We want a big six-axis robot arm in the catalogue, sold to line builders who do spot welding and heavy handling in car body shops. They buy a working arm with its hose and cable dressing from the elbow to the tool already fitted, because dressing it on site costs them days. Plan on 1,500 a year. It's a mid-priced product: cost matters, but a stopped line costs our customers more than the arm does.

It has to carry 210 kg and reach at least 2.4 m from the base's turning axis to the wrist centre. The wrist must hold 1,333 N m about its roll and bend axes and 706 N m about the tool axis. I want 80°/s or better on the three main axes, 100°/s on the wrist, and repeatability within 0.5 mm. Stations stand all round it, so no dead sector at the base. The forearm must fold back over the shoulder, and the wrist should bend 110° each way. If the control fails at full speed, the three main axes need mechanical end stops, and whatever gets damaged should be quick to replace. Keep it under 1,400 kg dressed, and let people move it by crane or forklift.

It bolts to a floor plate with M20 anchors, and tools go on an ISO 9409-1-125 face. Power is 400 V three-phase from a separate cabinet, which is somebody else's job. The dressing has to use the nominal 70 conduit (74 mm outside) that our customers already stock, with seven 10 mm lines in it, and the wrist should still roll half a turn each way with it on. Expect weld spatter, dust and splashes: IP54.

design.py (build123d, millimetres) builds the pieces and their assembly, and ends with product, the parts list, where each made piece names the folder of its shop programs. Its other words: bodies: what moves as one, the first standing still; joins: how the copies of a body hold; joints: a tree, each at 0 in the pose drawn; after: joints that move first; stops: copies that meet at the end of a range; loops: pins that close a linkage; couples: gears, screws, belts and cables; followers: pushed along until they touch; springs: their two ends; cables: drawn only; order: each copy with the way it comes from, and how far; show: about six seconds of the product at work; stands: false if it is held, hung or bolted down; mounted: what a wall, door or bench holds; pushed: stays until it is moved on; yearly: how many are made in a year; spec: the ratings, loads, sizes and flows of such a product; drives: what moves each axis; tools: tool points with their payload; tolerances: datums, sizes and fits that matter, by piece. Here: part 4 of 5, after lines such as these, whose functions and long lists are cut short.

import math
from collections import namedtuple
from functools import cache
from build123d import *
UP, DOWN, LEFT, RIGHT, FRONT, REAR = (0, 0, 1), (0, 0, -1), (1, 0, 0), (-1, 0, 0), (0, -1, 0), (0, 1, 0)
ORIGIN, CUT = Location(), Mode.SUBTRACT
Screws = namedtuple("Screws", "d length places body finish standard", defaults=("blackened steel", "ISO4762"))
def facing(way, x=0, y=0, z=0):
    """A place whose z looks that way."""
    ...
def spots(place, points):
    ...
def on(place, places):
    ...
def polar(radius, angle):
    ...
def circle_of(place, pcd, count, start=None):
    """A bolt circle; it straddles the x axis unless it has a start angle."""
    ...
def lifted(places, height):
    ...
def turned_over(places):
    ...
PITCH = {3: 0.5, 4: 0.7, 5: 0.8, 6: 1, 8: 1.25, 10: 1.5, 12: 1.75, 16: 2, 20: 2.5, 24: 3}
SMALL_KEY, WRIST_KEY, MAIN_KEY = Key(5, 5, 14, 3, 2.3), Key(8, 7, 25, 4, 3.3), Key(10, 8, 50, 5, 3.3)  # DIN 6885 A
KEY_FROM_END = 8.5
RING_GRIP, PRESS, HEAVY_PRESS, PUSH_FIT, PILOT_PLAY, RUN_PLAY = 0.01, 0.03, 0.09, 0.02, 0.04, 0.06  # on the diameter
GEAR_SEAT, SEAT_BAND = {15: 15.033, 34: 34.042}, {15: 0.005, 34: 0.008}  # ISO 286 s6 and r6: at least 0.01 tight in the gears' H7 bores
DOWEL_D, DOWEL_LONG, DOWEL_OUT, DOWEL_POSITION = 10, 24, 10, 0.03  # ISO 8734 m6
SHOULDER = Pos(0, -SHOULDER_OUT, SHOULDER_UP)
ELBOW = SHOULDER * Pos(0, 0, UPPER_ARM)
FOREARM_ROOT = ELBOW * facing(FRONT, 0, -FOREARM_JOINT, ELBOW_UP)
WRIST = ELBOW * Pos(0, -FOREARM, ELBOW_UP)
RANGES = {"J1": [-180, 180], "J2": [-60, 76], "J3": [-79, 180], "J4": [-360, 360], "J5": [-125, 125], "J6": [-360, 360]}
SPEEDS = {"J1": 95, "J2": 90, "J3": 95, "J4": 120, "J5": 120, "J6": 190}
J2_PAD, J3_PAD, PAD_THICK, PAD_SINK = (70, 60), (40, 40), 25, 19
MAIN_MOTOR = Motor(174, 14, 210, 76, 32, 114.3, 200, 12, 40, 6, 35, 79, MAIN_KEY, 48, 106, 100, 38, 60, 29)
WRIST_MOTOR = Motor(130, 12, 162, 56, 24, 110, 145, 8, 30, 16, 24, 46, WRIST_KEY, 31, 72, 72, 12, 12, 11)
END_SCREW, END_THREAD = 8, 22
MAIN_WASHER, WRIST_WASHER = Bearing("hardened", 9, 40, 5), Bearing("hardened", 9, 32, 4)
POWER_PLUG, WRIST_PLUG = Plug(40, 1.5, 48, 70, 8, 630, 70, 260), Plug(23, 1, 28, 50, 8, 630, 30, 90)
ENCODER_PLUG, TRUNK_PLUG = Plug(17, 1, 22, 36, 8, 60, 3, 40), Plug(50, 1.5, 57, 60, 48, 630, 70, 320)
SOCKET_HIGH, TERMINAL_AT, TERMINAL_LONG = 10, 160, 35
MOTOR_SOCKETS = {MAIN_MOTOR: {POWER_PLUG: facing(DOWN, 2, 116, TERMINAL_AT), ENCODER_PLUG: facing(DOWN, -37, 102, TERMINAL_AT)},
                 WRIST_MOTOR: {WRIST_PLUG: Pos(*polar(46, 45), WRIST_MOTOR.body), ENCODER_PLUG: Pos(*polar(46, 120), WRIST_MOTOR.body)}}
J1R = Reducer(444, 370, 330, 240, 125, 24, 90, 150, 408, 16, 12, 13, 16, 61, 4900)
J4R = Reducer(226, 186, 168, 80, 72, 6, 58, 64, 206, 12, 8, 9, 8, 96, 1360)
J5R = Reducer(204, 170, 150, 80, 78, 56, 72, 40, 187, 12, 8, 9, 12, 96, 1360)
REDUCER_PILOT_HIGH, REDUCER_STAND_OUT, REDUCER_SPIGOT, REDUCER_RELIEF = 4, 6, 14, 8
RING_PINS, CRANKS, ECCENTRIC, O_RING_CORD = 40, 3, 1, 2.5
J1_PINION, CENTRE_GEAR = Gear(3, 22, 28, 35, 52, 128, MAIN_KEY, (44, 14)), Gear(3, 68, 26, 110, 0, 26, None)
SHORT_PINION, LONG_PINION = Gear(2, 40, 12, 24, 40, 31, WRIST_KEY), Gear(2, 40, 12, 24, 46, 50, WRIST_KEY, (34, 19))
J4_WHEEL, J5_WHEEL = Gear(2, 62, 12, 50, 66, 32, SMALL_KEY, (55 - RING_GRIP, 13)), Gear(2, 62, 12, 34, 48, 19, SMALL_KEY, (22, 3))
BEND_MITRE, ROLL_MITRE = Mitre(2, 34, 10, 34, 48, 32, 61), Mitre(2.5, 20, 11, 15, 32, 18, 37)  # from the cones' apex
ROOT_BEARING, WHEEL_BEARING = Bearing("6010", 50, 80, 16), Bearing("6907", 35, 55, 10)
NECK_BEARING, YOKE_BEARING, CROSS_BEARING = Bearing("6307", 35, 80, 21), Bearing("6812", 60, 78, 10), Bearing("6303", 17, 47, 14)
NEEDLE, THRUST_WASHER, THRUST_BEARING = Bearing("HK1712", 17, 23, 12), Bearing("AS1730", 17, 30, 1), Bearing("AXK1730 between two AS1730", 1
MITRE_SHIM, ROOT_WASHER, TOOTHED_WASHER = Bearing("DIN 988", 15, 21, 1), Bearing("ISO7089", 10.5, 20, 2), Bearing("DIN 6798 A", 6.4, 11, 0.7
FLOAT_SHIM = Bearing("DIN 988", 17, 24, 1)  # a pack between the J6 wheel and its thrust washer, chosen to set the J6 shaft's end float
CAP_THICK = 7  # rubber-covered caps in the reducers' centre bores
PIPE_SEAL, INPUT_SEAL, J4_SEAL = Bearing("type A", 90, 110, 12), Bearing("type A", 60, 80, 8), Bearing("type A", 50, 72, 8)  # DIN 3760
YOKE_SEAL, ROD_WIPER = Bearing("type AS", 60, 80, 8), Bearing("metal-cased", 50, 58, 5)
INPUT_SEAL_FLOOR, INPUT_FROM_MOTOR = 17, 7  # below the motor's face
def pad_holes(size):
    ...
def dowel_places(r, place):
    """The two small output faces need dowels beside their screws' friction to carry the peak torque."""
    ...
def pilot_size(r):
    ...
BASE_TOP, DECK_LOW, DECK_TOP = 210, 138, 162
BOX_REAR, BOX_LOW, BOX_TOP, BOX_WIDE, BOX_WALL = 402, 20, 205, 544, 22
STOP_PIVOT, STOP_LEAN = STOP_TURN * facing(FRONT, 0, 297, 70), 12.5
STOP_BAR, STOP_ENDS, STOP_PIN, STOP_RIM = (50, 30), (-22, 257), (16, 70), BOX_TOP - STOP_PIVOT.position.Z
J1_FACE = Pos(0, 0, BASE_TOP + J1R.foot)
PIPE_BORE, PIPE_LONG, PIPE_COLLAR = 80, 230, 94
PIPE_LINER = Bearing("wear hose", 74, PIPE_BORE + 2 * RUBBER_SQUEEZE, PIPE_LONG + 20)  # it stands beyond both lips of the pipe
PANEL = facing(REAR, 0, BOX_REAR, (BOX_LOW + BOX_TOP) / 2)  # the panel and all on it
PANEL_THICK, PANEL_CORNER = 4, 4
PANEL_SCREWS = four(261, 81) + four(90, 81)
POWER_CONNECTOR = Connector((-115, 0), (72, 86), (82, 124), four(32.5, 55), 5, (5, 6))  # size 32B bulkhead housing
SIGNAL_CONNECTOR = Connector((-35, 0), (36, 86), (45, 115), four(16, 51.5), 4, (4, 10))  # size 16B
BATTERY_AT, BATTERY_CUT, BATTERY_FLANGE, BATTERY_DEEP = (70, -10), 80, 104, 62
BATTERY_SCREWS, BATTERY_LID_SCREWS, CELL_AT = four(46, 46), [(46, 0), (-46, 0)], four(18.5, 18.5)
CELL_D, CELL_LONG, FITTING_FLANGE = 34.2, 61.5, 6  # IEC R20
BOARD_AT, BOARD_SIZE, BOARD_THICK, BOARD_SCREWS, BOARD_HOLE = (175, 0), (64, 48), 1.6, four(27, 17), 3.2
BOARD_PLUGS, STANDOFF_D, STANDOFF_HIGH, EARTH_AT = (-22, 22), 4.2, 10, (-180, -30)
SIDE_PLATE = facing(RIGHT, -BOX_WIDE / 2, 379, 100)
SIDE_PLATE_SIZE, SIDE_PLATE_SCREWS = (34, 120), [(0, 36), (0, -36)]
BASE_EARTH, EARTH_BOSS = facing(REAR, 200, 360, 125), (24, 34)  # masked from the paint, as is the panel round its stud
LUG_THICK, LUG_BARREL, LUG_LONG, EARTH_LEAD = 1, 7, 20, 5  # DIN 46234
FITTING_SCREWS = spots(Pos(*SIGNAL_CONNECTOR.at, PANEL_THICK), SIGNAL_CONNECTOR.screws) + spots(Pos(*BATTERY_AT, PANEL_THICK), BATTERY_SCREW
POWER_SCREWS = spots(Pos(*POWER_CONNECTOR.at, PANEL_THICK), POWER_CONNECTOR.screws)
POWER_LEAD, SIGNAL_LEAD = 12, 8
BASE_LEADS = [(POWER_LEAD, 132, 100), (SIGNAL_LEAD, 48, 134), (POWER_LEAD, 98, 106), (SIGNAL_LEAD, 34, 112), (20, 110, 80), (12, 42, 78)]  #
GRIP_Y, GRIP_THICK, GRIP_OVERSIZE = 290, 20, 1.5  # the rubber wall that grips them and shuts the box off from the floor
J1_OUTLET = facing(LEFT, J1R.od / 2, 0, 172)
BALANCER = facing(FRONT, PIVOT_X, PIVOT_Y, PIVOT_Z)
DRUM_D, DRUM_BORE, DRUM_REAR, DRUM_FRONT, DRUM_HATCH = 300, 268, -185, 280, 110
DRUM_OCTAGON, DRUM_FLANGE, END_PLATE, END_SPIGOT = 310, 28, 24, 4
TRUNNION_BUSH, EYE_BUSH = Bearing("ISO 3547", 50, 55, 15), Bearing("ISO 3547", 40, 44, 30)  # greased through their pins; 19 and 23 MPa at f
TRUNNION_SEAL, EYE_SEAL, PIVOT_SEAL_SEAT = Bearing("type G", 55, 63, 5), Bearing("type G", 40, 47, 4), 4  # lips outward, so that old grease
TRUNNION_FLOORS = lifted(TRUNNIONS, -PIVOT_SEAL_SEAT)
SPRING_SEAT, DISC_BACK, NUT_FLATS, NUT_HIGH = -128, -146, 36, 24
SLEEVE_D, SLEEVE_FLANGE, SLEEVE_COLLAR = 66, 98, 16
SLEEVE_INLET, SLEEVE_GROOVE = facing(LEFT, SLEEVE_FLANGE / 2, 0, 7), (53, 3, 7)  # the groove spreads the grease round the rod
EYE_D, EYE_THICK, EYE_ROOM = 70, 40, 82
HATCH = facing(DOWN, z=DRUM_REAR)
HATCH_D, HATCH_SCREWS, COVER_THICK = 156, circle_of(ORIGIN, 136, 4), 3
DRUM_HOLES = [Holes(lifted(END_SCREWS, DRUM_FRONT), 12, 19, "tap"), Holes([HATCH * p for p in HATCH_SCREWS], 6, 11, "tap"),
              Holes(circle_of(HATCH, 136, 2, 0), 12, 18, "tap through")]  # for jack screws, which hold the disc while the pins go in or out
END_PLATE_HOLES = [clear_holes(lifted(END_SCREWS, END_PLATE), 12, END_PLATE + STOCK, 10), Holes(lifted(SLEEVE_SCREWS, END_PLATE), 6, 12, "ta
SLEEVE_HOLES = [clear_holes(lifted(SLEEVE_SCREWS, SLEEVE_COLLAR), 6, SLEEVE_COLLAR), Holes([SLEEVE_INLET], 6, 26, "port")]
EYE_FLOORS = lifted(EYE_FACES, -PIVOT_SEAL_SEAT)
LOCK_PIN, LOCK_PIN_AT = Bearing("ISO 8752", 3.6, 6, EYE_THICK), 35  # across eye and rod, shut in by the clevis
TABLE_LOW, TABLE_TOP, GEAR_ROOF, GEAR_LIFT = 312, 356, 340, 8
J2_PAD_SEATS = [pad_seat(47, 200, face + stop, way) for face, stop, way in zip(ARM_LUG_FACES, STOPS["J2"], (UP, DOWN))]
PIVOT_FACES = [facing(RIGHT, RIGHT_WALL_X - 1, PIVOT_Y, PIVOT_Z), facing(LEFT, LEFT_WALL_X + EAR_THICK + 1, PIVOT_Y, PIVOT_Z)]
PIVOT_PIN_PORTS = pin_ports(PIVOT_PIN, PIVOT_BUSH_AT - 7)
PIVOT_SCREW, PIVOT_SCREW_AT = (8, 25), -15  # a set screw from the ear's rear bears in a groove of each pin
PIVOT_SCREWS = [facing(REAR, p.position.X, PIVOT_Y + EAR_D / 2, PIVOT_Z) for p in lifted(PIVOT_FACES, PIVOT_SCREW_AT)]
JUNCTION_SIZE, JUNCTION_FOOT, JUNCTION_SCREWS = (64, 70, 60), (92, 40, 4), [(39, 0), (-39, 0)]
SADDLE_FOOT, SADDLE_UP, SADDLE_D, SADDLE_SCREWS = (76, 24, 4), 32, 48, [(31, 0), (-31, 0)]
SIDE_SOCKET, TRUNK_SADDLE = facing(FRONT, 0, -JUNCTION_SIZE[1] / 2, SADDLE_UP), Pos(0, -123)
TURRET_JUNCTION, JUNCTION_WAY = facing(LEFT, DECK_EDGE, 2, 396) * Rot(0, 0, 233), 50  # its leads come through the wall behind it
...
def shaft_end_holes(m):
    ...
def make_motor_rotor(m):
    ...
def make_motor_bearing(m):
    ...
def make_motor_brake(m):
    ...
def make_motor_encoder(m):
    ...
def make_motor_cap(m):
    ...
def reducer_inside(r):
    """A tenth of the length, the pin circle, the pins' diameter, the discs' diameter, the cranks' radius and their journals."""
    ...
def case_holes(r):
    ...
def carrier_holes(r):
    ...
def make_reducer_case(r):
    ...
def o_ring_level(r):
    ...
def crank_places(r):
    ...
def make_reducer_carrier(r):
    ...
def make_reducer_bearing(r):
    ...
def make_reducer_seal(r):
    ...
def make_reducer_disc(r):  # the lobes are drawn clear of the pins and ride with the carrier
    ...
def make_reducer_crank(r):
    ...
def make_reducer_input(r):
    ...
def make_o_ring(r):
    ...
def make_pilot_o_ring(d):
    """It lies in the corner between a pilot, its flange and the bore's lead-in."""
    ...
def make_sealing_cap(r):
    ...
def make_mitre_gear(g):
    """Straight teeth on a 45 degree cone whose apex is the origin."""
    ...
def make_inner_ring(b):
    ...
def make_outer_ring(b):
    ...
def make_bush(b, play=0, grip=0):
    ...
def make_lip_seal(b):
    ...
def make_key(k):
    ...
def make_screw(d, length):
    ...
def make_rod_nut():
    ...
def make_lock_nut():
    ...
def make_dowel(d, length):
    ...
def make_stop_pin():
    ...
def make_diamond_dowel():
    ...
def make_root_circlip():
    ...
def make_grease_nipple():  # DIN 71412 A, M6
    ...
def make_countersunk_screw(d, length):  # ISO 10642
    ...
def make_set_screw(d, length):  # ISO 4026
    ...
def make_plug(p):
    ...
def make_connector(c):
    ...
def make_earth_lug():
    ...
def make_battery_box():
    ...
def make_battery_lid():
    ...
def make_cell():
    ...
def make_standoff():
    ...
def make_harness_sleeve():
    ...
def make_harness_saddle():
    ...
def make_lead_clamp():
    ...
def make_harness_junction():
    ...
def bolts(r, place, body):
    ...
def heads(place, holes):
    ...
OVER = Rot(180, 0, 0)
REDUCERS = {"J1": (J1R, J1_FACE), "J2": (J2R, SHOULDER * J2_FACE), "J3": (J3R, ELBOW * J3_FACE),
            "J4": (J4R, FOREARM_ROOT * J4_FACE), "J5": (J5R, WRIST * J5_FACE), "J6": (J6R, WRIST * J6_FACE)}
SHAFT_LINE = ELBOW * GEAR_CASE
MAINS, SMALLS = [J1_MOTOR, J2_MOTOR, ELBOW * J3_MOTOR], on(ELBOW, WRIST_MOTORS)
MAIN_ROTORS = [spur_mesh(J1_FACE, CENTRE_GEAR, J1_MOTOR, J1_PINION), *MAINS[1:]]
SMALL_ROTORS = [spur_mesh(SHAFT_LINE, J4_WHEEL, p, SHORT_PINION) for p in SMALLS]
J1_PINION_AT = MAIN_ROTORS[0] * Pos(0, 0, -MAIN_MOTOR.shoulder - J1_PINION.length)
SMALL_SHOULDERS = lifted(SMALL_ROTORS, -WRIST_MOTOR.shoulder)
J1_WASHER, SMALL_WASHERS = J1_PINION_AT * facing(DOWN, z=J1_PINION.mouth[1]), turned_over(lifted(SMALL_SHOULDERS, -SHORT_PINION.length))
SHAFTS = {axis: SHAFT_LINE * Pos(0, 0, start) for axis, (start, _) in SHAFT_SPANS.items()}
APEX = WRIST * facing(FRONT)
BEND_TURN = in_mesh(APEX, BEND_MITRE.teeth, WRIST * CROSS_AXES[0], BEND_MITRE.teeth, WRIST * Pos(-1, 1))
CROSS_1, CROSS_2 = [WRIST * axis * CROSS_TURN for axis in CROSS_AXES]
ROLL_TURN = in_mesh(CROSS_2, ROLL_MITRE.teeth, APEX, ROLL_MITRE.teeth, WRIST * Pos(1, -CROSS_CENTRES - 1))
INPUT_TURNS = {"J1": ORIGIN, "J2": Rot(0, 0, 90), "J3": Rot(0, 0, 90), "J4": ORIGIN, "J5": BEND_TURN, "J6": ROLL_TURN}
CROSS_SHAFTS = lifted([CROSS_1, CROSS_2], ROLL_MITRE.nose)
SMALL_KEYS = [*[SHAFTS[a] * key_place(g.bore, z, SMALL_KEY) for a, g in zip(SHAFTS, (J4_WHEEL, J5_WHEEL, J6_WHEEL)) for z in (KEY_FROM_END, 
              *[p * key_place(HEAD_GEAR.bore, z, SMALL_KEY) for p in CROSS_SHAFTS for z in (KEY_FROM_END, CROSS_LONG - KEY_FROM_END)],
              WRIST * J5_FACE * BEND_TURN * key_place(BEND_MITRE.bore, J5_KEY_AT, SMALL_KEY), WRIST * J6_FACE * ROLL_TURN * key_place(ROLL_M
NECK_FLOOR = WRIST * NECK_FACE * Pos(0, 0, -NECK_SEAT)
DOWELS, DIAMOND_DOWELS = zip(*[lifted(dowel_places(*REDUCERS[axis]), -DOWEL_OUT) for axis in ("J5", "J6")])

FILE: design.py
BEARINGS = {"Root bearing": (ROOT_BEARING, [FOREARM_ROOT]), "Wheel bearing": (WHEEL_BEARING, [SHAFT_LINE * Pos(0, 0, WHEEL_PLANES["J4"] + J4_WHEEL.mouth[1] - WHEEL_BEARING.width)]),
            "Neck bearing": (NECK_BEARING, [NECK_FLOOR * Pos(0, 0, NECK_BEARING.width + SPACER_LONG), NECK_FLOOR]),
            "Yoke bearing": (YOKE_BEARING, [WRIST * YOKE_SEAT * OVER]),
            "Cross bearing": (CROSS_BEARING, [WRIST * a * Pos(0, 0, z) for a in CROSS_AXES for z in (CROSS_SHOULDER, CROSS_COLLAR[1])])}
NEEDLES = [SHAFTS["J5"] * end * facing(DOWN, z=-depth) for end in J5_SHAFT_HOLES[0].places for depth in NEEDLE_DEPTHS]
ROLL_MITRES = [APEX * OVER, CROSS_1, CROSS_2, APEX * Pos(0, 0, CROSS_CENTRES) * ROLL_TURN]
JUNCTIONS = [TURRET_JUNCTION, HOOD * HOOD_JUNCTION]
SADDLES = [SHOULDER * SADDLE, ELBOW * LEAD_SADDLE, *[p * TRUNK_SADDLE for p in JUNCTIONS]]
PLUGS = {plug: [p * MOTOR_SOCKETS[m][plug] for m, places in ((MAIN_MOTOR, MAINS), (WRIST_MOTOR, SMALLS)) if plug in MOTOR_SOCKETS[m] for p in places]
         for plug in (POWER_PLUG, WRIST_PLUG, ENCODER_PLUG)} | {TRUNK_PLUG: [p * SIDE_SOCKET for p in JUNCTIONS]}
NIPPLES = [J1_INLET, *[place * carrier_holes(r)[1].places[0] for r, place in map(REDUCERS.get, ("J2", "J3"))], ELBOW * CASE_INLET, WRIST * WRIST_INLET,
           FOREARM_ROOT * J4_PORTS[0], WRIST * SIDE_PORTS[0], BALANCER * Pos(0, 0, DRUM_FRONT + END_PLATE) * SLEEVE_INLET,
           *[p * PIVOT_PIN_PORTS[0].places[0] for p in PIVOT_FACES], SHOULDER * CLEVIS_FACE * EYE_PIN_HOLES[1].places[0]]
OUTLETS = [J1_OUTLET, J2_OUTLET, ELBOW * J3_OUTLET, WRIST * NECK_PORT, WRIST * BARREL_OUTLET, ELBOW * CASE_OUTLET, FOREARM_ROOT * J4_PORTS[1],
           *on(WRIST, [*HEAD_PORTS, SIDE_PORTS[1], J5_FACE * J5_OUTLET])]
EARTHS = [PANEL * Pos(*EARTH_AT) * OVER * Rot(0, 0, -90), BASE_EARTH]
PILOT_RINGS = {"Turret O-ring": (J1R.pilot, [J1_FACE * OVER]), "J1 motor O-ring": (MAIN_MOTOR.pilot, MAINS[:1]), "Wrist motor O-ring": (WRIST_MOTOR.pilot, SMALLS),
               "Forearm O-ring": (CASE_PILOT, [FOREARM_ROOT]), "Neck O-ring": (J4R.pilot, [WRIST * NECK_FACE]), "Barrel O-ring": (J5R.pilot, [WRIST * BARREL_FACES[0]]),
               "Cap O-ring": (J5R.body, [WRIST * CAP * OVER])}
PANEL_FACE = PANEL * Pos(0, 0, PANEL_THICK)
BATTERY = PANEL_FACE * Pos(*BATTERY_AT)
BOARD = PANEL_FACE * Pos(*BOARD_AT, -STANDOFF_HIGH) * OVER
END_PLATE_AT, EYE = BALANCER * Pos(0, 0, DRUM_FRONT), SHOULDER * CRANK_PIN * Pos(0, 0, -EYE_THICK / 2)
POST = CLAMP * flange_places(TONGUE, CLAMP_THICK, CLAMP_BEND)[1] * Pos(0, POST_FROM, CLAMP_THICK / 2) * Rot(-90, 0, 0)
POST_TOP = POST * Pos(0, 0, POST_LONG)
HOSE_END = POST_TOP * END_HOLDER_AXIS * Pos(0, 0, END_HOLDER[-1][1])
END_GROMMET = HOSE_END * Pos(0, 0, 8)
HOSE = TRAY * Pos(0, 0, HOSE_UP)
HOSE_BENDS = [HOSE * Plane(b, x_dir=(Vector(b) - Vector(a)).cross(Vector(LEFT)), z_dir=Vector(b) - Vector(a)).location for a, b in zip(HOSE_RUN[1:], HOSE_RUN[2:])]
WEAR_RINGS = [p * Rot(0, 0, a) for p in lifted(HOSE_BENDS, -RING_FROM_BEND) for a in (0, 180)]

YELLOW, GREY, BLACK, STEEL = "#c4c43c paint", "#6f6f71 paint", "#141414 paint", "bright steel"
# Class 12.9, with thread lock in metal. It also seals the grease plugs, the J5 carrier screws, and the three wrist motor screws and
# four forearm screws whose holes reach the gear room; the pieces are listed by their standard alone
SCREWS = {
    "J1 case screw": Screws(12, 80, bolts(*REDUCERS["J1"], "case"), "base"),
    "Centre gear screw": Screws(8, 30, heads(J1_FACE * Pos(0, 0, GEAR_LIFT), CENTRE_GEAR_HOLES[0]), "centre gear"),
    "J1 pinion screw": Screws(END_SCREW, 60, lifted([J1_WASHER], MAIN_WASHER.width), "J1 rotor"),
    **{f"{axis} pinion screw": Screws(END_SCREW, 20, lifted([p], WRIST_WASHER.width), f"{axis} rotor") for axis, p in zip(SHAFTS, SMALL_WASHERS)},
    "Turret screw": Screws(16, 60, heads(ORIGIN, TURRET_HOLES[0]), "turret", YELLOW),
    "J1 motor screw": Screws(12, 30, circle_of(MAINS[0] * Pos(0, 0, MAIN_MOTOR.flange), MAIN_MOTOR.pcd, 4), "turret", YELLOW),
    "J2 motor screw": Screws(12, 30, circle_of(MAINS[1] * Pos(0, 0, MAIN_MOTOR.flange), MAIN_MOTOR.pcd, 4), "turret", YELLOW),
    "J3 motor screw": Screws(12, 30, circle_of(MAINS[2] * Pos(0, 0, MAIN_MOTOR.flange), MAIN_MOTOR.pcd, 4), "forearm", YELLOW),
    "J2 case screw": Screws(12, 55, bolts(*REDUCERS["J2"], "case"), "turret"),
    "J2 hub screw": Screws(16, 50, heads(SHOULDER, ARM_HOLES[0]), "upper arm"),
    "J3 case screw": Screws(12, 50, bolts(*REDUCERS["J3"], "case"), "forearm"),
    "J3 hub screw": Screws(16, 50, heads(SHOULDER, ARM_HOLES[1]), "upper arm"),
    "Hub cover screw": Screws(6, 12, lifted(heads(SHOULDER, ARM_HOLES[2]), COVER_THICK), "upper arm", YELLOW),
    "J2 pad screw": Screws(6, 16, [p for seat in J2_PAD_SEATS for p in heads(SHOULDER * seat, *pad_holes(J2_PAD))], "turret", YELLOW),  # 4 N m, as at J3
    "J3 pad screw": Screws(6, 16, [p for seat in J3_PAD_SEATS for p in heads(ELBOW * seat, *pad_holes(J3_PAD))], "forearm", YELLOW),
    "Forearm screw": Screws(10, 35, lifted(heads(FOREARM_ROOT, FOREARM_HOLES[0]), ROOT_WASHER.width), "forearm", YELLOW),  # 55 N m: 170 MPa under the washers
    "Wrist motor screw": Screws(8, 25, lifted(heads(ELBOW, ELBOW_HOLES[2]), WRIST_MOTOR.flange), "forearm", YELLOW),
    "J4 case screw": Screws(8, 60, bolts(*REDUCERS["J4"], "case"), "forearm"),

    "Wrist screw": Screws(8, 30, heads(WRIST, WRIST_HOLES[0]), "wrist"),
    "Collar screw": Screws(4, 10, lifted(heads(REDUCERS["J4"][1], case_holes(J4R)[1]), COVER_THICK), "forearm"),
    "Mark plate screw": Screws(3, 8, lifted(heads(REDUCERS["J4"][1], case_holes(J4R)[2]), COVER_THICK), "forearm", YELLOW),
    "J5 carrier screw": Screws(12, 80, bolts(*REDUCERS["J5"], "carrier"), "wrist"),
    "J5 case screw": Screws(8, 20, bolts(*REDUCERS["J5"], "case"), "head"),
    "Cap screw": Screws(4, 10, heads(WRIST * CAP, CAP_HOLES[0]), "head", YELLOW),
    "Cartridge screw": Screws(4, 12, [p for a in CROSS_AXES for p in heads(WRIST * a, CARTRIDGE_HOLES[0])], "head"),
    "Gear cover screw": Screws(4, 10, lifted(heads(WRIST, HEAD_HOLES[3]), GASKET_FITTED + COVER_THICK), "head", YELLOW),
    "J6 case screw": Screws(6, 16, bolts(*REDUCERS["J6"], "case"), "head"),
    "Flange screw": Screws(8, 20, heads(WRIST * J6_FACE, TOOL_HOLES[2]), "flange"),
    "End plate screw": Screws(12, 30, heads(END_PLATE_AT, END_PLATE_HOLES[0]), "drum", YELLOW),
    "Sleeve screw": Screws(6, 25, heads(END_PLATE_AT * Pos(0, 0, END_PLATE), SLEEVE_HOLES[0]), "drum"),
    "Hatch screw": Screws(6, 12, lifted(heads(BALANCER, DRUM_HOLES[1]), COVER_THICK), "drum", YELLOW),
    "Eye pin screw": Screws(6, 16, heads(SHOULDER * CLEVIS_FACE, EYE_PIN_HOLES[0]), "upper arm"),
    "Panel screw": Screws(6, 12, spots(PANEL_FACE, PANEL_SCREWS), "base"),
    "Earth screw": Screws(6, 16, spots(PANEL_FACE, [EARTH_AT]), "base", "zinc steel"),
    "Base earth screw": Screws(6, 12, lifted([BASE_EARTH], TOOTHED_WASHER.width + LUG_THICK), "base", "zinc steel"),
    "Power connector screw": Screws(5, 10, on(PANEL, lifted(POWER_SCREWS, FITTING_FLANGE)), "base"),
    "Side plate screw": Screws(6, 12, spots(SIDE_PLATE * Pos(0, 0, PANEL_THICK), SIDE_PLATE_SCREWS), "base"),
    "Fitting screw": Screws(4, 10, on(PANEL, lifted(FITTING_SCREWS, FITTING_FLANGE)), "base"),
    "Battery lid screw": Screws(4, 8, spots(BATTERY * Pos(0, 0, FITTING_FLANGE + 4), BATTERY_LID_SCREWS), "base"),
    "Board screw": Screws(3, 8, spots(BOARD * Pos(0, 0, BOARD_THICK), BOARD_SCREWS), "base"),
    "Turret junction screw": Screws(6, 12, spots(TURRET_JUNCTION * Pos(0, 0, JUNCTION_FOOT[2]), JUNCTION_SCREWS), "turret"),
    "Elbow junction screw": Screws(6, 10, spots(HOOD * HOOD_JUNCTION * Pos(0, 0, JUNCTION_FOOT[2]), JUNCTION_SCREWS), "forearm"),
    **{name: Screws(6, length, spots(p * Pos(0, 0, SADDLE_FOOT[2]), SADDLE_SCREWS), body) for p, (name, length, body) in zip(
        SADDLES, (("Saddle screw", 12, "upper arm"), ("Lead saddle screw", 12, "forearm"), ("Turret saddle screw", 12, "turret"), ("Hood saddle screw", 10, "forearm")))},
    "Lead clamp screw": Screws(6, 45, spots(LEAD_CLAMP * Pos(0, 0, LEAD_CLAMP_SIZE[2]), LEAD_CLAMP_SCREWS), "turret"),
    "Hood screw": Screws(6, 16, spots(ELBOW * HOOD_FACE * Pos(0, 0, HOOD_SHEET), HOOD_SCREWS), "forearm"),
    "Bracket screw": Screws(8, 55, spots(TRAY * Pos(0, TRAY_AHEAD, SHEET), BRACKET_SCREWS), "forearm"),
    "Outrigger screw": Screws(8, 12, spots(OUTRIGGER * Pos(0, 0, SHEET), OUTRIGGER_SCREWS), "forearm"),
    "Holder screw": Screws(8, 30, turned_over(spots(OUTRIGGER * Pos(0, 0, -OUTRIGGER_SECTION[1]), HOLDER_SCREWS)), "forearm"),
    "Guide screw": Screws(4, 12, [TRAY * g * p * OVER for g in lifted(GUIDES, -SHEET) for p in GUIDE_SCREWS], "forearm"),
    "Stop screw": Screws(6, 12, on(TRAY, STOP_SCREWS), "forearm"),
    "Lid screw": Screws(3, 5, on(TRAY, lifted(LID_SCREWS, LID_SHEET)), "forearm"),
    "Pinch screw": Screws(6, 25, on(CLAMP, lifted(CLAMP_SCREWS, CLAMP_EAR[1] + CLAMP_GAP)), "flange"),  # 5 N m
}


def screws(name):
    s = SCREWS[name]
    return on_each(s.places, make_screw(s.d, s.length))


def on_each(places, piece):
    return [place * piece for place in places]


def in_reducer(axis, make):
    r, place = REDUCERS[axis]
    step = reducer_inside(r)[0]
    places = {make_reducer_bearing: [Pos(0, 0, -3 * step), Pos(0, 0, -8.3 * step)], make_reducer_crank: [Pos(p.position) for p in crank_places(r)],
              make_reducer_disc: [Pos(ECCENTRIC, 0, -4.5 * step), Pos(-ECCENTRIC, 0, -7.5 * step)], make_reducer_input: [INPUT_TURNS[axis]],
              make_o_ring: [Pos(0, 0, o_ring_level(r))]}.get(make, [ORIGIN])
    return on_each(on(place, places), make(r))


def rings(name, make):
    size, places = BEARINGS[name]
    return on_each(places, make(size))


def pilot_rings(name):
    d, places = PILOT_RINGS[name]
    return on_each(places, make_pilot_o_ring(d))


def sealing_caps(*axes):
    return [place * Pos(0, 0, REDUCER_PILOT_HIGH - CAP_THICK) * make_sealing_cap(r) for r, place in map(REDUCERS.get, axes)]


def motor_bearings(m, places):
    return on_each([p * Pos(0, 0, z) for p in places for z in (m.flange - 10, motor_stations(m)[2])], make_motor_bearing(m))


if __name__ == "__main__":
    assembly = Compound(children=[
        ORIGIN * make_base(),  # Base-1
        ORIGIN * make_turret(),  # Turret-1
        STOP_PIVOT * Rot(0, 0, -STOP_LEAN) * make_stop_lever(),  # Stop lever-1
        STOP_PIVOT * Pos(0, 0, -STOP_PIN[1] / 2) * make_stop_pin(),  # Stop pin-1
        *on_each(on(SHOULDER, J2_PAD_SEATS), make_j2_stop_pad()),  # J2 stop pad
        *on_each(on(ELBOW, J3_PAD_SEATS), make_j3_stop_pad()),  # J3 stop pad
        SHOULDER * make_upper_arm(),  # Upper arm-1
        ELBOW * make_elbow_housing(),  # Elbow housing-1
        FOREARM_ROOT * make_forearm(),  # Forearm-1
        *on_each(heads(FOREARM_ROOT, FOREARM_HOLES[0]), make_bush(ROOT_WASHER)),  # Forearm washer
        WRIST * make_wrist_body(),  # Wrist body-1
        WRIST * make_wrist_head(),  # Wrist head-1
        WRIST * J6_FACE * make_tool_flange(),  # Tool flange-1
        WRIST * J6_FACE * Pos(0, 0, TOOL_FLOOR) * make_flange_cover(),  # Flange cover-1
        WRIST * J6_FACE * Pos(0, 0, TOOL_FLOOR + COVER_THICK) * make_countersunk_screw(*TOOL_COVER_SCREW),  # Flange cover screw-1
        *on_each(on(SHOULDER, HUB_COVERS), make_hub_cover()),  # Hub cover
        WRIST * SIDE_COVER * make_gear_cover_gasket(),  # Gear cover gasket-1
        WRIST * SIDE_COVER * Pos(0, 0, GASKET_FITTED) * make_gear_cover(),  # Gear cover-1
        WRIST * CAP * make_wrist_cap(),  # Wrist cap-1
        *on_each([FOREARM_ROOT * J4_FACE * Pos(0, 0, -J4R.top) * Rot(0, 0, a) for a in (0, 180)], make_collar_half()),  # Collar half
        FOREARM_ROOT * J4_FACE * MARK_PLATE * make_mark_plate(),  # Mark plate-1
        Pos(0, 0, DECK_LOW) * make_cable_pipe(),  # Cable pipe-1
        Pos(0, 0, DECK_LOW + (PIPE_LONG - PIPE_LINER.width) / 2) * make_bush(PIPE_LINER),  # Pipe liner-1
        facing(DOWN, z=GEAR_ROOF + PIPE_SEAL.width) * make_lip_seal(PIPE_SEAL),  # Pipe seal-1
        *on_each(turned_over(lifted(MAINS[1:], INPUT_SEAL.width - INPUT_SEAL_FLOOR)), make_lip_seal(INPUT_SEAL)),  # Input seal
        FOREARM_ROOT * Pos(0, 0, SEAL_WALL[1] - J4_SEAL.width) * make_lip_seal(J4_SEAL),  # J4 shaft seal-1
        WRIST * BARREL_FACES[1] * OVER * make_lip_seal(YOKE_SEAL),  # Yoke seal-1
        *pilot_rings("Turret O-ring"),  # Turret O-ring
        *pilot_rings("J1 motor O-ring"),  # J1 motor O-ring
        *pilot_rings("Wrist motor O-ring"),  # Wrist motor O-ring
        *pilot_rings("Forearm O-ring"),  # Forearm O-ring
        *pilot_rings("Neck O-ring"),  # Neck O-ring
        *pilot_rings("Barrel O-ring"),  # Barrel O-ring
        *pilot_rings("Cap O-ring"),  # Cap O-ring
        *sealing_caps("J2", "J3"),  # Hub sealing cap
        *sealing_caps("J6"),  # J6 sealing cap
        *on_each(DOWELS, make_dowel(DOWEL_D, DOWEL_LONG)),  # Dowel
        *on_each(DIAMOND_DOWELS, make_diamond_dowel()),  # Diamond dowel
        *in_reducer("J1", make_reducer_case),  # J1 reducer case
        *in_reducer("J1", make_reducer_carrier),  # J1 reducer carrier
        *in_reducer("J1", make_reducer_input),  # J1 reducer input
        *in_reducer("J1", make_reducer_disc),  # J1 reducer disc
        *in_reducer("J1", make_reducer_crank),  # J1 reducer crank
        *in_reducer("J1", make_reducer_bearing),  # J1 reducer bearing
        *in_reducer("J1", make_reducer_seal),  # J1 reducer seal
        *in_reducer("J1", make_o_ring),  # J1 O-ring
        *in_reducer("J2", make_reducer_case),  # J2 reducer case
        *in_reducer("J2", make_reducer_carrier),  # J2 reducer carrier
        *in_reducer("J2", make_reducer_input),  # J2 reducer input
        *in_reducer("J2", make_reducer_disc),  # J2 reducer disc
        *in_reducer("J2", make_reducer_crank),  # J2 reducer crank
        *in_reducer("J2", make_reducer_bearing),  # J2 reducer bearing
        *in_reducer("J2", make_reducer_seal),  # J2 reducer seal
        *in_reducer("J2", make_o_ring),  # J2 O-ring
        *in_reducer("J3", make_reducer_case),  # J3 reducer case
        *in_reducer("J3", make_reducer_carrier),  # J3 reducer carrier
        *in_reducer("J3", make_reducer_input),  # J3 reducer input
        *in_reducer("J3", make_reducer_disc),  # J3 reducer disc
        *in_reducer("J3", make_reducer_crank),  # J3 reducer crank
        *in_reducer("J3", make_reducer_bearing),  # J3 reducer bearing
        *in_reducer("J3", make_reducer_seal),  # J3 reducer seal
        *in_reducer("J3", make_o_ring),  # J3 O-ring
        *in_reducer("J4", make_reducer_case),  # J4 reducer case
        *in_reducer("J4", make_reducer_carrier),  # J4 reducer carrier
        *in_reducer("J4", make_reducer_input),  # J4 reducer input
        *in_reducer("J4", make_reducer_disc),  # J4 reducer disc
        *in_reducer("J4", make_reducer_crank),  # J4 reducer crank
        *in_reducer("J4", make_reducer_bearing),  # J4 reducer bearing
        *in_reducer("J4", make_reducer_seal),  # J4 reducer seal
        *in_reducer("J4", make_o_ring),  # J4 O-ring
        *in_reducer("J5", make_reducer_case),  # J5 reducer case
        *in_reducer("J5", make_reducer_carrier),  # J5 reducer carrier
        *in_reducer("J5", make_reducer_input),  # J5 reducer input
        *in_reducer("J5", make_reducer_disc),  # J5 reducer disc
        *in_reducer("J5", make_reducer_crank),  # J5 reducer crank
        *in_reducer("J5", make_reducer_bearing),  # J5 reducer bearing
        *in_reducer("J5", make_reducer_seal),  # J5 reducer seal
        *in_reducer("J5", make_o_ring),  # J5 O-ring
        *in_reducer("J6", make_reducer_case),  # J6 reducer case
        *in_reducer("J6", make_reducer_carrier),  # J6 reducer carrier
        *in_reducer("J6", make_reducer_input),  # J6 reducer input
        *in_reducer("J6", make_reducer_disc),  # J6 reducer disc
        *in_reducer("J6", make_reducer_crank),  # J6 reducer crank
        *in_reducer("J6", make_reducer_bearing),  # J6 reducer bearing
        *in_reducer("J6", make_reducer_seal),  # J6 reducer seal
        *in_reducer("J6", make_o_ring),  # J6 O-ring
        *on_each(MAINS, make_motor_frame(MAIN_MOTOR)),  # Main motor frame
        *on_each(MAINS, make_motor_stator(MAIN_MOTOR)),  # Main motor stator
        *on_each(MAIN_ROTORS, make_motor_rotor(MAIN_MOTOR)),  # Main motor rotor
        *on_each(MAINS, make_motor_brake(MAIN_MOTOR)),  # Main motor brake
        *on_each(MAINS, make_motor_encoder(MAIN_MOTOR)),  # Main motor encoder
        *on_each(MAINS, make_motor_cap(MAIN_MOTOR)),  # Main motor cap
        *motor_bearings(MAIN_MOTOR, MAINS),  # Main motor bearing
        *on_each([p * key_place(MAIN_MOTOR.shaft, -MAIN_MOTOR.key_at, MAIN_MOTOR.key) for p in MAIN_ROTORS], make_key(MAIN_MOTOR.key)),  # Main motor key
        *on_each(SMALLS, make_motor_frame(WRIST_MOTOR)),  # Wrist motor frame
        *on_each(SMALLS, make_motor_stator(WRIST_MOTOR)),  # Wrist motor stator
        *on_each(SMALL_ROTORS, make_motor_rotor(WRIST_MOTOR)),  # Wrist motor rotor
        *on_each(SMALLS, make_motor_brake(WRIST_MOTOR)),  # Wrist motor brake
        *on_each(SMALLS, make_motor_encoder(WRIST_MOTOR)),  # Wrist motor encoder
        *on_each(SMALLS, make_motor_cap(WRIST_MOTOR)),  # Wrist motor cap
        *motor_bearings(WRIST_MOTOR, SMALLS),  # Wrist motor bearing
        *on_each([p * key_place(WRIST_MOTOR.shaft, -WRIST_MOTOR.key_at, WRIST_MOTOR.key) for p in SMALL_ROTORS], make_key(WRIST_MOTOR.key)),  # Wrist motor key
        *on_each(PLUGS[POWER_PLUG], make_plug(POWER_PLUG)),  # Motor plug
        *on_each(PLUGS[WRIST_PLUG], make_plug(WRIST_PLUG)),  # Wrist motor plug
        *on_each(PLUGS[ENCODER_PLUG], make_plug(ENCODER_PLUG)),  # Encoder plug
        *on_each(PLUGS[TRUNK_PLUG], make_plug(TRUNK_PLUG)),  # Trunk plug
        J1_PINION_AT * make_j1_pinion(),  # J1 pinion-1
        J1_WASHER * make_bush(MAIN_WASHER),  # J1 pinion washer-1
        J1_FACE * Pos(0, 0, GEAR_LIFT) * make_centre_gear(),  # Centre gear-1
        SMALL_SHOULDERS[0] * Pos(0, 0, -LONG_PINION.length) * make_long_pinion(),  # Long pinion-1
        *on_each([SMALL_SHOULDERS[1] * Pos(0, 0, -SHORT_PINION.length), SMALL_SHOULDERS[2] * OVER], make_short_pinion()),  # Short pinion
        *on_each(SMALL_WASHERS, make_bush(WRIST_WASHER)),  # Wrist pinion washer
        SHAFT_LINE * Pos(0, 0, WHEEL_PLANES["J4"]) * make_j4_wheel(),  # J4 wheel-1
        SHAFT_LINE * Pos(0, 0, WHEEL_PLANES["J5"]) * make_j5_wheel(),  # J5 wheel-1
        SHAFT_LINE * Pos(0, 0, WHEEL_PLANES["J6"]) * make_j6_wheel(),  # J6 wheel-1
        SHAFTS["J4"] * make_j4_shaft(),  # J4 shaft-1
        SHAFTS["J5"] * make_j5_shaft(),  # J5 shaft-1
        SHAFTS["J6"] * make_j6_shaft(),  # J6 shaft-1
        *on_each(CROSS_SHAFTS, make_cross_shaft()),  # Cross shaft
        *on_each(turned_over(lifted(CROSS_SHAFTS, CROSS_LONG)), make_head_gear()),  # Head gear
        *on_each([APEX * OVER, WRIST * CROSS_AXES[0] * BEND_TURN * OVER], make_mitre_gear(BEND_MITRE)),  # J5 mitre gear
        *on_each(ROLL_MITRES, make_mitre_gear(ROLL_MITRE)),  # J6 mitre gear
        *on_each(lifted(ROLL_MITRES[1:], ROLL_MITRE.back), make_bush(MITRE_SHIM, RUN_PLAY)),  # Mitre shim
        *on_each(SMALL_KEYS, make_key(SMALL_KEY)),  # Shaft key
        *on_each(on(WRIST, CROSS_AXES), make_bearing_cartridge()),  # Bearing cartridge
        NECK_FLOOR * Pos(0, 0, NECK_BEARING.width) * make_bearing_spacer(),  # Bearing spacer-1
        NECK_FLOOR * OVER * make_mitre_spacer(),  # Mitre spacer-1
        FOREARM_ROOT * OVER * make_root_circlip(),  # Root circlip-1
        *rings("Root bearing", make_inner_ring),  # Root bearing inner ring
        *rings("Root bearing", make_outer_ring),  # Root bearing outer ring
        *rings("Wheel bearing", make_inner_ring),  # Wheel bearing inner ring
        *rings("Wheel bearing", make_outer_ring),  # Wheel bearing outer ring
        *rings("Neck bearing", make_inner_ring),  # Neck bearing inner ring
        *rings("Neck bearing", make_outer_ring),  # Neck bearing outer ring
        *rings("Yoke bearing", make_inner_ring),  # Yoke bearing inner ring
        *rings("Yoke bearing", make_outer_ring),  # Yoke bearing outer ring
        *rings("Cross bearing", make_inner_ring),  # Cross bearing inner ring
        *rings("Cross bearing", make_outer_ring),  # Cross bearing outer ring
        *on_each(NEEDLES, make_bush(NEEDLE, RUN_PLAY)),  # Needle bearing
        SHAFTS["J5"] * facing(DOWN, z=-J5_WHEEL.mouth[1]) * make_bush(THRUST_WASHER, RUN_PLAY),  # Thrust washer-1
        SHAFTS["J6"] * Pos(0, 0, J6_SHOULDERS[0]) * make_bush(FLOAT_SHIM, RUN_PLAY),  # End float shim-1
        SHAFTS["J5"] * Pos(0, 0, SHAFT_LONG["J5"]) * make_bush(THRUST_BEARING, RUN_PLAY),  # Thrust bearing-1
        *on_each(NIPPLES, make_grease_nipple()),  # Grease nipple
        *on_each(OUTLETS, make_set_screw(6, 8)),  # Grease plug
        BALANCER * make_balancer_drum(),  # Balancer drum-1
        END_PLATE_AT * make_balancer_end_plate(),  # Balancer end plate-1
        BALANCER * HATCH * make_balancer_cover(),  # Balancer cover-1
        END_PLATE_AT * Pos(0, 0, END_PLATE) * make_guide_sleeve(),  # Guide sleeve-1
        END_PLATE_AT * Pos(0, 0, END_PLATE + SLEEVE_COLLAR - ROD_WIPER.width) * make_lip_seal(ROD_WIPER),  # Rod wiper-1
        BALANCER * make_balancer_rod(),  # Balancer rod-1
        BALANCER * make_spring_disc(),  # Spring disc-1
        BALANCER * facing(DOWN, z=DISC_BACK) * make_rod_nut(),  # Rod nut-1

        EYE * make_rod_eye(),  # Rod eye-1
        *on_each(on(EYE, EYE_FLOORS), make_lip_seal(EYE_SEAL)),  # Eye seal
        SHOULDER * CRANK_PIN * Pos(0, 0, -EYE_BUSH.width / 2) * make_bush(EYE_BUSH, grip=HEAVY_PRESS),  # Eye bush-1
        SHOULDER * CRANK_PIN * Pos(LOCK_PIN_AT, 0, -LOCK_PIN.width / 2) * make_bush(LOCK_PIN, grip=PRESS),  # Eye lock pin-1
        SHOULDER * CLEVIS_FACE * make_eye_pin(),  # Eye pin-1
        BALANCER * Pos(0, 0, SPRING_SEAT) * make_outer_spring(),  # Outer spring-1
        BALANCER * Pos(0, 0, SPRING_SEAT) * make_middle_spring(),  # Middle spring-1
        BALANCER * Pos(0, 0, SPRING_SEAT) * make_inner_spring(),  # Inner spring-1
        *on_each(turned_over(on(BALANCER, TRUNNION_FLOORS)), make_bush(TRUNNION_BUSH, grip=HEAVY_PRESS)),  # Trunnion bush
        *on_each(on(BALANCER, TRUNNION_FLOORS), make_lip_seal(TRUNNION_SEAL)),  # Trunnion seal
        *on_each(PIVOT_FACES, make_pivot_pin()),  # Pivot pin
        *on_each(PIVOT_SCREWS, make_set_screw(*PIVOT_SCREW)),  # Pivot screw
        PANEL * make_connector_panel(),  # Connector panel-1
        PANEL * OVER * make_panel_gasket(),  # Panel gasket-1
        facing(FRONT, 0, GRIP_Y) * make_cable_grip(),  # Cable grip-1
        *on_each(EARTHS, make_bush(TOOTHED_WASHER)),  # Toothed washer
        *on_each(lifted(EARTHS, TOOTHED_WASHER.width), make_earth_lug()),  # Earth lug
        *on_each(lifted(EARTHS[:1], TOOTHED_WASHER.width + LUG_THICK) + turned_over(on(TRAY, lifted(STOP_SCREWS, -SHEET))), make_lock_nut()),  # Lock nut
        SIDE_PLATE * make_side_plate(),  # Side plate-1
        PANEL_FACE * Pos(*POWER_CONNECTOR.at) * make_connector(POWER_CONNECTOR),  # Power connector-1
        PANEL_FACE * Pos(*SIGNAL_CONNECTOR.at) * make_connector(SIGNAL_CONNECTOR),  # Signal connector-1
        BATTERY * make_battery_box(),  # Battery box-1
        BATTERY * Pos(0, 0, FITTING_FLANGE) * make_battery_lid(),  # Battery lid-1
        *on_each(spots(BATTERY * Pos(0, 0, FITTING_FLANGE - CELL_LONG), CELL_AT), make_cell()),  # Encoder cell
        BOARD * make_battery_board(),  # Battery board-1
        *on_each(turned_over(spots(PANEL_FACE * Pos(*BOARD_AT), BOARD_SCREWS)), make_standoff()),  # Standoff
        TURRET_JUNCTION * make_harness_junction(),  # Harness junction-1
        HOOD * HOOD_JUNCTION * make_harness_junction(),  # Elbow junction-1
        HOOD * make_harness_hood(),  # Harness hood-1
        SHOULDER * HARNESS_IN * make_harness_sleeve(),  # Harness sleeve-1
        *on_each(SADDLES, make_harness_saddle()),  # Harness saddle
        LEAD_CLAMP * make_lead_clamp(),  # Lead clamp-1
        ELBOW * BRACKET * make_box_bracket(),  # Box bracket-1
        TRAY * make_retractor_tray(),  # Retractor tray-1
        TRAY * LID * make_retractor_lid(),  # Retractor lid-1
        *on_each(on(TRAY, GUIDES), make_hose_guide()),  # Hose guide
        TRAY * GUIDES[1] * Pos(0, 0, GUIDE_LONG) * make_return_spring(),  # Return spring-1
        HOSE * Pos(0, SLIDER_AT) * make_spring_slider(),  # Spring slider-1
        OUTRIGGER * make_outrigger(),  # Outrigger-1
        REAR_HOLDER * make_rear_holder(),  # Rear holder-1
        HOSE * make_conduit_loop(),  # Conduit loop-1
        HOSE * make_conduit_run(),  # Conduit run-1
        *on_each(WEAR_RINGS, make_wear_ring_half()),  # Wear ring half
        CLAMP * make_flange_clamp(),  # Flange clamp-1
        CLAMP * Rot(0, 0, 180) * make_clamp_strap(),  # Clamp strap-1
        POST * make_hose_post(),  # Hose post-1
        POST_TOP * make_end_holder(),  # End holder-1
        POST_TOP * POST_SCREW_AT * Pos(0, 0, POST_SCREW[1]) * make_set_screw(*POST_SCREW),  # Post screw-1
        POST_TOP * POST_PIN_AT * Pos(0, 0, -POST_PIN.width / 2) * make_bush(POST_PIN, grip=PRESS),  # Post pin-1
        *on_each([REAR_HOLDER * Pos(0, 0, -GROMMET_THICK - 4), END_GROMMET], make_grommet()),  # Grommet
        *on_each(spots(END_GROMMET, LINES), make_line_coupling()),  # Line coupling
        *screws("J1 case screw"),  # J1 case screw
        *screws("Centre gear screw"),  # Centre gear screw
        *screws("J1 pinion screw"),  # J1 pinion screw
        *screws("J4 pinion screw"),  # J4 pinion screw
        *screws("J5 pinion screw"),  # J5 pinion screw
        *screws("J6 pinion screw"),  # J6 pinion screw
        *screws("Turret screw"),  # Turret screw
        *screws("J1 motor screw"),  # J1 motor screw
        *screws("J2 motor screw"),  # J2 motor screw
        *screws("J3 motor screw"),  # J3 motor screw
        *screws("J2 case screw"),  # J2 case screw
        *screws("J2 hub screw"),  # J2 hub screw
        *screws("J3 case screw"),  # J3 case screw
        *screws("J3 hub screw"),  # J3 hub screw
        *screws("Hub cover screw"),  # Hub cover screw
        *screws("J2 pad screw"),  # J2 pad screw
        *screws("J3 pad screw"),  # J3 pad screw
        *screws("Forearm screw"),  # Forearm screw
        *screws("Wrist motor screw"),  # Wrist motor screw
        *screws("J4 case screw"),  # J4 case screw
        *screws("Wrist screw"),  # Wrist screw
        *screws("Collar screw"),  # Collar screw
        *screws("Mark plate screw"),  # Mark plate screw
        *screws("J5 carrier screw"),  # J5 carrier screw
        *screws("J5 case screw"),  # J5 case screw
        *screws("Cap screw"),  # Cap screw
        *screws("Cartridge screw"),  # Cartridge screw
        *screws("Gear cover screw"),  # Gear cover screw
        *screws("J6 case screw"),  # J6 case screw
        *screws("Flange screw"),  # Flange screw
        *screws("End plate screw"),  # End plate screw
        *screws("Sleeve screw"),  # Sleeve screw
        *screws("Hatch screw"),  # Hatch screw
        *screws("Eye pin screw"),  # Eye pin screw
        *screws("Panel screw"),  # Panel screw
        *screws("Earth screw"),  # Earth screw
        *screws("Base earth screw"),  # Base earth screw
        *screws("Power connector screw"),  # Power connector screw
        *screws("Side plate screw"),  # Side plate screw
        *screws("Fitting screw"),  # Fitting screw
        *screws("Battery lid screw"),  # Battery lid screw
        *screws("Board screw"),  # Board screw
        *screws("Turret junction screw"),  # Turret junction screw
        *screws("Elbow junction screw"),  # Elbow junction screw
        *screws("Saddle screw"),  # Saddle screw
        *screws("Lead saddle screw"),  # Lead saddle screw
        *screws("Turret saddle screw"),  # Turret saddle screw
        *screws("Hood saddle screw"),  # Hood saddle screw
        *screws("Lead clamp screw"),  # Lead clamp screw
        *screws("Hood screw"),  # Hood screw
        *screws("Bracket screw"),  # Bracket screw
        *screws("Outrigger screw"),  # Outrigger screw
        *screws("Holder screw"),  # Holder screw
        *screws("Guide screw"),  # Guide screw
        *screws("Stop screw"),  # Stop screw
        *screws("Lid screw"),  # Lid screw
        *screws("Pinch screw"),  # Pinch screw
    ])


# ================================================================ the product
def some(name, *numbers):
    return [f"{name}-{n}" for n in numbers]


def first(*names):
    return [f"{name}-1" for name in names]


def every(name, count=None):
    return some(name, *range(1, (count or len(SCREWS[name].places)) + 1))


def point(place):
    return [round(v, 3) for v in place.position]


def way_of(place):
    return [round(v, 6) for v in Plane(place).z_dir]


def thread(d, place, depth, male=False, pitch=None):
    return {"male": male, "d": d, "pitch": pitch or PITCH[d], "from": point(place), "to": point(place * Pos(0, 0, -depth))}


def threads(holes):
    return [thread(h.d, p * Pos(0, 0, -h.sink), hole_sizes(h)[2] - h.sink) for h in holes if h.kind in ("tap", "tap through", "port") for p in h.places]


def made(name, material, finish, holes=(), **more):
    return {name: {"folder": name.lower().replace(" ", "_"), "material": material, "finish": finish, "threads": threads(holes), **more}}


def bought(name, sold_as, material, finish, grams=None, holes=(), **more):
    return {name: {"bought": sold_as, "material": material, "finish": finish, "threads": threads(holes), **({"grams": grams} if grams else {}), **more}}


def pilots(seats):
    return [{"at": point(s.place * Pos(0, 0, s.height / 5)), "d": s.size, "size": "H7"} for s in seats if s.fit is True]


def dowelled(r, face, *others, side=1):
    """The pilot and two dowel holes at an output face; side -1 is the reducer's own, as it is ordered."""
    pilot = point(face * Pos((r.pilot if side > 0 else pilot_size(r)) / 2, 0, REDUCER_PILOT_HIGH - 1))
    holes = [{"at": point(p), "size": "H7", "position": DOWEL_POSITION} for p in lifted(dowel_places(r, face), side * DOWEL_D / 2)]
    return {"datums": [point(face * Pos(r.pilot / 2 + DOWEL_D, 0)), pilot],
            "features": [{"at": pilot, "size": "H7" if side > 0 else "h7", "position": DOWEL_POSITION}, *holes, *others]}


def gear_seat(bore, z):
    return {"at": [-GEAR_SEAT[bore] / 2, 0, z], "size": [-SEAT_BAND[bore], SEAT_BAND[bore]]}


def gear_seats(bore, length):
    return [gear_seat(bore, z) for z in (KEY_FROM_END, length - KEY_FROM_END)]


def to_length(radius, start, end, features):
    """The two faces by which a long piece places the wheels in the elbow."""
    return {"datums": [[-radius, 0, start]], "features": [*features, {"at": [-radius, 0, end], "place": LENGTH_BAND}]}


def sized(kind, b):
    return f"{kind} {b.name}, {b.bore} x {b.od} x {b.width}"


def socket_thread(plug, place, male=True):
    return thread(plug.thread, place * Pos(0, 0, SOCKET_HIGH), SOCKET_HIGH, male, plug.pitch)


def plug_piece(name, p):
    return bought(name, f"keyed circular cable plug M{p.thread}, {p.poles} poles, {p.volts} V {p.amps} A", "zinc", "black plastic", p.grams, threads=[socket_thread(p, ORIGIN, False)])


def motor_pieces(name, m):
    sold_as = f"AC servo motor {m.square} flange, 400 V, {m.torque} N m, 3000 rpm, with brake {m.brake} N m and absolute encoder, keyed shaft {m.shaft} g6 with shoulder and M{END_SCREW} end thread"
    parts = {"frame": ("aluminium", YELLOW, 0.2), "stator": ("electrical steel", "copper", 0.38), "rotor": ("alloy steel", STEEL, 0.26), "bearing": ("bearing steel", "ground steel", 0.006),
             "brake": ("steel", "blackened steel", 0.12), "encoder": ("aluminium", "black plastic", 0.015), "cap": ("PA6", YELLOW, 0.005)}
    pieces = {k: v for part, (material, finish, share) in parts.items() for k, v in bought(f"{name} {part}", sold_as, material, finish, round(1000 * m.kg * share)).items()}
    pieces[f"{name} frame"]["threads"] = [socket_thread(*socket) for socket in MOTOR_SOCKETS[m].items()]
    pieces[f"{name} rotor"]["threads"] = threads(shaft_end_holes(m))
    return pieces | bought(f"{name} key", "parallel key DIN6885 A {} x {} x {}, steel C45".format(*m.key), "steel C45", STEEL)


def reducer_pieces(axis):
    r = REDUCERS[axis][0]
    sold_as = f"{'hollow ' * (r in (J1R, J4R))}cycloidal reducer {r.od}, {r.ratio} to 1, {r.rated} N m, with angular contact main bearings"
    return {**bought(f"{axis} reducer case", sold_as, "alloy steel", GREY if r is J4R else YELLOW, holes=case_holes(r)),
            **bought(f"{axis} reducer carrier", sold_as, "alloy steel", YELLOW, holes=carrier_holes(r)),
            **bought(f"{axis} reducer input", sold_as, "alloy steel", STEEL, holes=J1_INPUT_HOLES * (r is J1R)),
            **bought(f"{axis} reducer disc", sold_as, "bearing steel", "ground steel"), **bought(f"{axis} reducer crank", sold_as, "alloy steel", "blackened steel"),
            **bought(f"{axis} reducer bearing", sold_as, "bearing steel", "ground steel"), **bought(f"{axis} reducer seal", sold_as, "rubber NBR", "black rubber"),
            **bought(f"{axis} O-ring", f"O-ring {r.body - 1.6 * O_RING_CORD:g} x {O_RING_CORD}, NBR", "rubber NBR", "black rubber")}


def motor_fixed(name, n):
    return [f"{name} {part}-{n}" for part in ("frame", "stator", "brake", "encoder", "cap")]


def bearings_of(name, n):
    return some(f"{name} bearing", 2 * n - 1, 2 * n)


def motor_whole(name, n):
    return motor_fixed(name, n) + bearings_of(name, n) + some(f"{name} rotor", n)


def case_side(axis):
    return first(f"{axis} reducer case", f"{axis} reducer seal") + every(f"{axis} reducer bearing", 2)


def carrier_side(axis):
    return first(f"{axis} reducer carrier") + every(f"{axis} reducer disc", 2) + every(f"{axis} reducer crank", CRANKS)


def both_rings(name, n=1):
    return [f"{name} inner ring-{n}", f"{name} outer ring-{n}"]


def put(copies, way=None, travel=400):
    return {"put": [copies] if isinstance(copies, str) else copies, **({"from": list(way), "travel": travel} if way else {})}


def group(name, *steps):
    return {"group": name, "steps": list(steps)}


def drive_in(*names, travel=0):
    """A step for each direction in which these screws go in."""
    steps = []
    for name in names:
        s, by_way = SCREWS[name], {}
        for copy, place in zip(every(name), s.places):
            by_way.setdefault(tuple(way_of(place)), []).append(copy)
        steps += [put(copies, way, travel or s.length + 20) for way, copies in by_way.items()]
    return steps


def from_the_sides(name, washer=None):
    """Screws round a neck, or their washers: they come in from the left and right, then along the arm."""
    s = SCREWS[name]
    return [{"put": [c for c, p in zip(every(washer or name, len(s.places)), s.places) if p.position.X * side > 0], "path": [[0, -s.length - 6, 0], [300 * side, 0, 0]]} for side in (1, -1)]


def reducer_steps(axis):
    r, place = REDUCERS[axis]
    return [put(case_side(axis) + carrier_side(axis) + first(f"{axis} reducer input")), put(f"{axis} O-ring-1", way_of(place if r is J5R else place * OVER), 200)]


def motor_group(axis, name, n, rotor, *on_shaft):
    steps = [put(motor_whole(name, n)), put(f"{name} key-{n}", Plane(rotor).x_dir, 150), *[put(copy, way_of(rotor * OVER), 200) for copy in on_shaft]]
    return group(f"{axis} motor", *steps, *(drive_in(f"{axis} pinion screw") if on_shaft else []))


def cartridge_group(n):
    """Built on the bench, where the shaft can be backed for each press."""
    return group(f"cartridge {n}", put(f"Bearing cartridge-{n}"), put(both_rings("Cross bearing", 2 * n - 1), RIGHT, 60), put(f"Cross shaft-{n}", LEFT, 120),
                 put(both_rings("Cross bearing", 2 * n), LEFT, 60), put(f"Mitre shim-{n}", RIGHT, 60), key_in(5 + 2 * n), key_in(6 + 2 * n),
                 put(f"J6 mitre gear-{n + 1}", RIGHT, 60), put(f"Head gear-{n}", LEFT, 60))


def key_in(n):
    return put(f"Shaft key-{n}", way_of(SMALL_KEYS[n - 1]), 160)


def lay(name, n=1):
    return put(f"{name}-{n}", way_of(PILOT_RINGS[name][1][n - 1]), 400)


def nipples_in(*numbers):
    return [put(f"Grease nipple-{n}", way_of(NIPPLES[n - 1]), 60) for n in numbers]


def pads_on(axis, seats):
    return [*[put(f"{axis} stop pad-{n}", way_of(seat), 60) for n, seat in enumerate(seats, 1)], *drive_in(f"{axis} pad screw", travel=60)]


def plugs_in(*numbers):
    return [put(f"Grease plug-{n}", way_of(OUTLETS[n - 1]), 60) for n in numbers]


def plug_in(copy, place):
    """J2's plugs are passed in between the two motors on the turret."""
    if copy in ("Motor plug-2", "Encoder plug-2"):
        return {"put": [copy], "path": [[15, 0, 0], [0, 60, 0], [-300, 0, 0]]}
    return put(copy, way_of(place), 15)


def hinge(name, on_body, moves, place, axis):
    return {"name": name, "type": "hinge", "on": on_body, "moves": moves, "at": point(place), "axis": list(axis), **({"range": RANGES[name]} if name in RANGES else {})}


def spins(name, on_body, place, axis):
    return hinge(name, on_body, name, place, axis)


def couple(follows, drive, ratio, follower, driver):
    return {"follows": follows, "drive": drive, "ratio": ratio, "between": [follower, driver]}


def reduces(follows, axis, sign=1):
    return couple(follows, axis, sign * REDUCERS[axis][0].ratio, f"{axis} reducer input-1", f"{axis} reducer carrier-1") | {"unit": True}


def drive(axis, name, n, spur=1, **more):
    """Rated at what the reducer bears or the motor gives through the gearing, whichever is less."""
    r, motor = REDUCERS[axis][0], MAIN_MOTOR if name == "Main motor" else WRIST_MOTOR
    rated = min(r.rated, round(EFFICIENCY * motor.torque * r.ratio * abs(spur), -1))
    return {"joint": axis, "by": some(f"{name} stator", n) + some(f"{name} rotor", n), "rated": rated, "peak": round(OVERLOAD * rated), "speed": SPEEDS[axis], "brake": True, **more}


def cable(d, finish, *stations):
    """Stations are (body, point) or (body, point, direction); without one it runs on toward the next."""
    through = []
    for k, (body, at, *way) in enumerate(stations):
        heading = Vector(way[0]) if way else (Vector(stations[k + 1][1]) - Vector(at)).normalized() + (Vector(at) - Vector(stations[k - 1][1])).normalized()
        through.append([body, list(at), list(heading.normalized())])
    return {"d": d, "finish": finish, "through": through}


def base_lead(n, across, along, *onward):
    """From the back of a connector, through the grip, round a slack loop under the deck, up through J1 and, if it is one of the first four, through the clamp."""
    d, x, z = BASE_LEADS[n - 1]
    centre, radius, level = BASE_LOOP[0], BASE_LOOP[1] - along, BASE_LOOP[2] - across
    loop = [("base", (centre + polar(radius, a)[0], BASE_LOOP[1] + polar(radius, a)[1], level), polar(1, a + 90)) for a in range(90, 271, 45)]
    clamped = [("turret", point(LEAD_CLAMP * p), UP) for p in lifted(CLAMPED_LEADS[n - 1:n], LEAD_CLAMP_SIZE[1] / 2)]
    return cable(d, POWER if n % 2 else SIGNAL, ("base", (x, CONNECTOR_BACK, z), FRONT), ("base", (x, GRIP_Y - GRIP_THICK, z), FRONT), *loop,
                 ("base", (across, along, BASE_LOOP[2] - centre), UP), ("turret", (across, along, DECK_LOW + PIPE_LONG), UP), *clamped, *onward)


def through(body, saddle, way=1):
    """Both ends of a saddle, along its y or against it."""
    return [(body, point(saddle * Pos(0, way * side * SADDLE_FOOT[1] / 2, SADDLE_UP)), Plane(saddle).y_dir * way) for side in (-1, 1)]


def plug_end(plug, n):
    return PLUGS[plug][n] * Pos(0, 0, plug.long)


def into_plug(body, n):
    """Odd leads bring power and even ones reach the encoders, from J1 on."""
    motor = (n - 1) // 2
    end = plug_end((POWER_PLUG, WRIST_PLUG)[motor // 3], motor % 3) if n % 2 else plug_end(ENCODER_PLUG, motor)
    return body, point(end), way_of(end * OVER)


def elbow_lead(n, angle, *via):
    """From the elbow's junction, at that angle in the bundle, through the saddle to its plug; points are about J3."""
    d, finish, out = (POWER_LEAD, POWER, 8.6) if n % 2 else (SIGNAL_LEAD, SIGNAL, (HARNESS_D - SIGNAL_LEAD) / 2)
    bundle = [ELBOW * Plane(at, x_dir=Vector(way).cross(Vector(UP)), z_dir=way).location * Pos(*polar(out, -angle)) for at, way in ELBOW_BUNDLE]
    return cable(d, finish, *[("forearm", point(p), way_of(p)) for p in bundle], *[("forearm", point(ELBOW * Pos(*p))) for p in via], into_plug("forearm", n))


BASE_LOOP = (-80, 86, 68)  # x of its centre, radius and level
LEADS_OUT = ELBOW.inverse() * HOOD * HOOD_JUNCTION * facing(RIGHT, -JUNCTION_SIZE[0] / 2, 0, 30)
ELBOW_BUNDLE = [(point(LEADS_OUT), way_of(LEADS_OUT)), ((174, -150, 182), (-0.6, 0.75, 0.3)), ((126, -120, 202), (-1, 0.5, 0.2)), ((88, -66, 198), (-0.1, 1, -0.3)),
                *[(point(LEAD_SADDLE * Pos(0, side * SADDLE_FOOT[1] / 2, SADDLE_UP)), REAR) for side in (-1, 1)]]
IRON, ALLOY, GEAR_STEEL, SHAFT_STEEL, MILD = "ductile iron", "aluminium A356", "case-hardening steel 16MnCr5", "alloy steel 42CrMo4", "mild steel S235"
STRUCTURAL = "structural steel S355"
POWER, SIGNAL, HOSE_GREY, CONNECTOR_BACK = "black rubber", "#3c4a3c plastic", "#77777a plastic", BOX_REAR + PANEL_THICK - 18
J1_RATIO, WRIST_RATIO, EFFICIENCY, OVERLOAD = -CENTRE_GEAR.teeth / J1_PINION.teeth, -J4_WHEEL.teeth / SHORT_PINION.teeth, 0.82, 2.4
PLAIN_BODIES = {
    "base": [],
    "stop lever": ["Stop lever-1"],
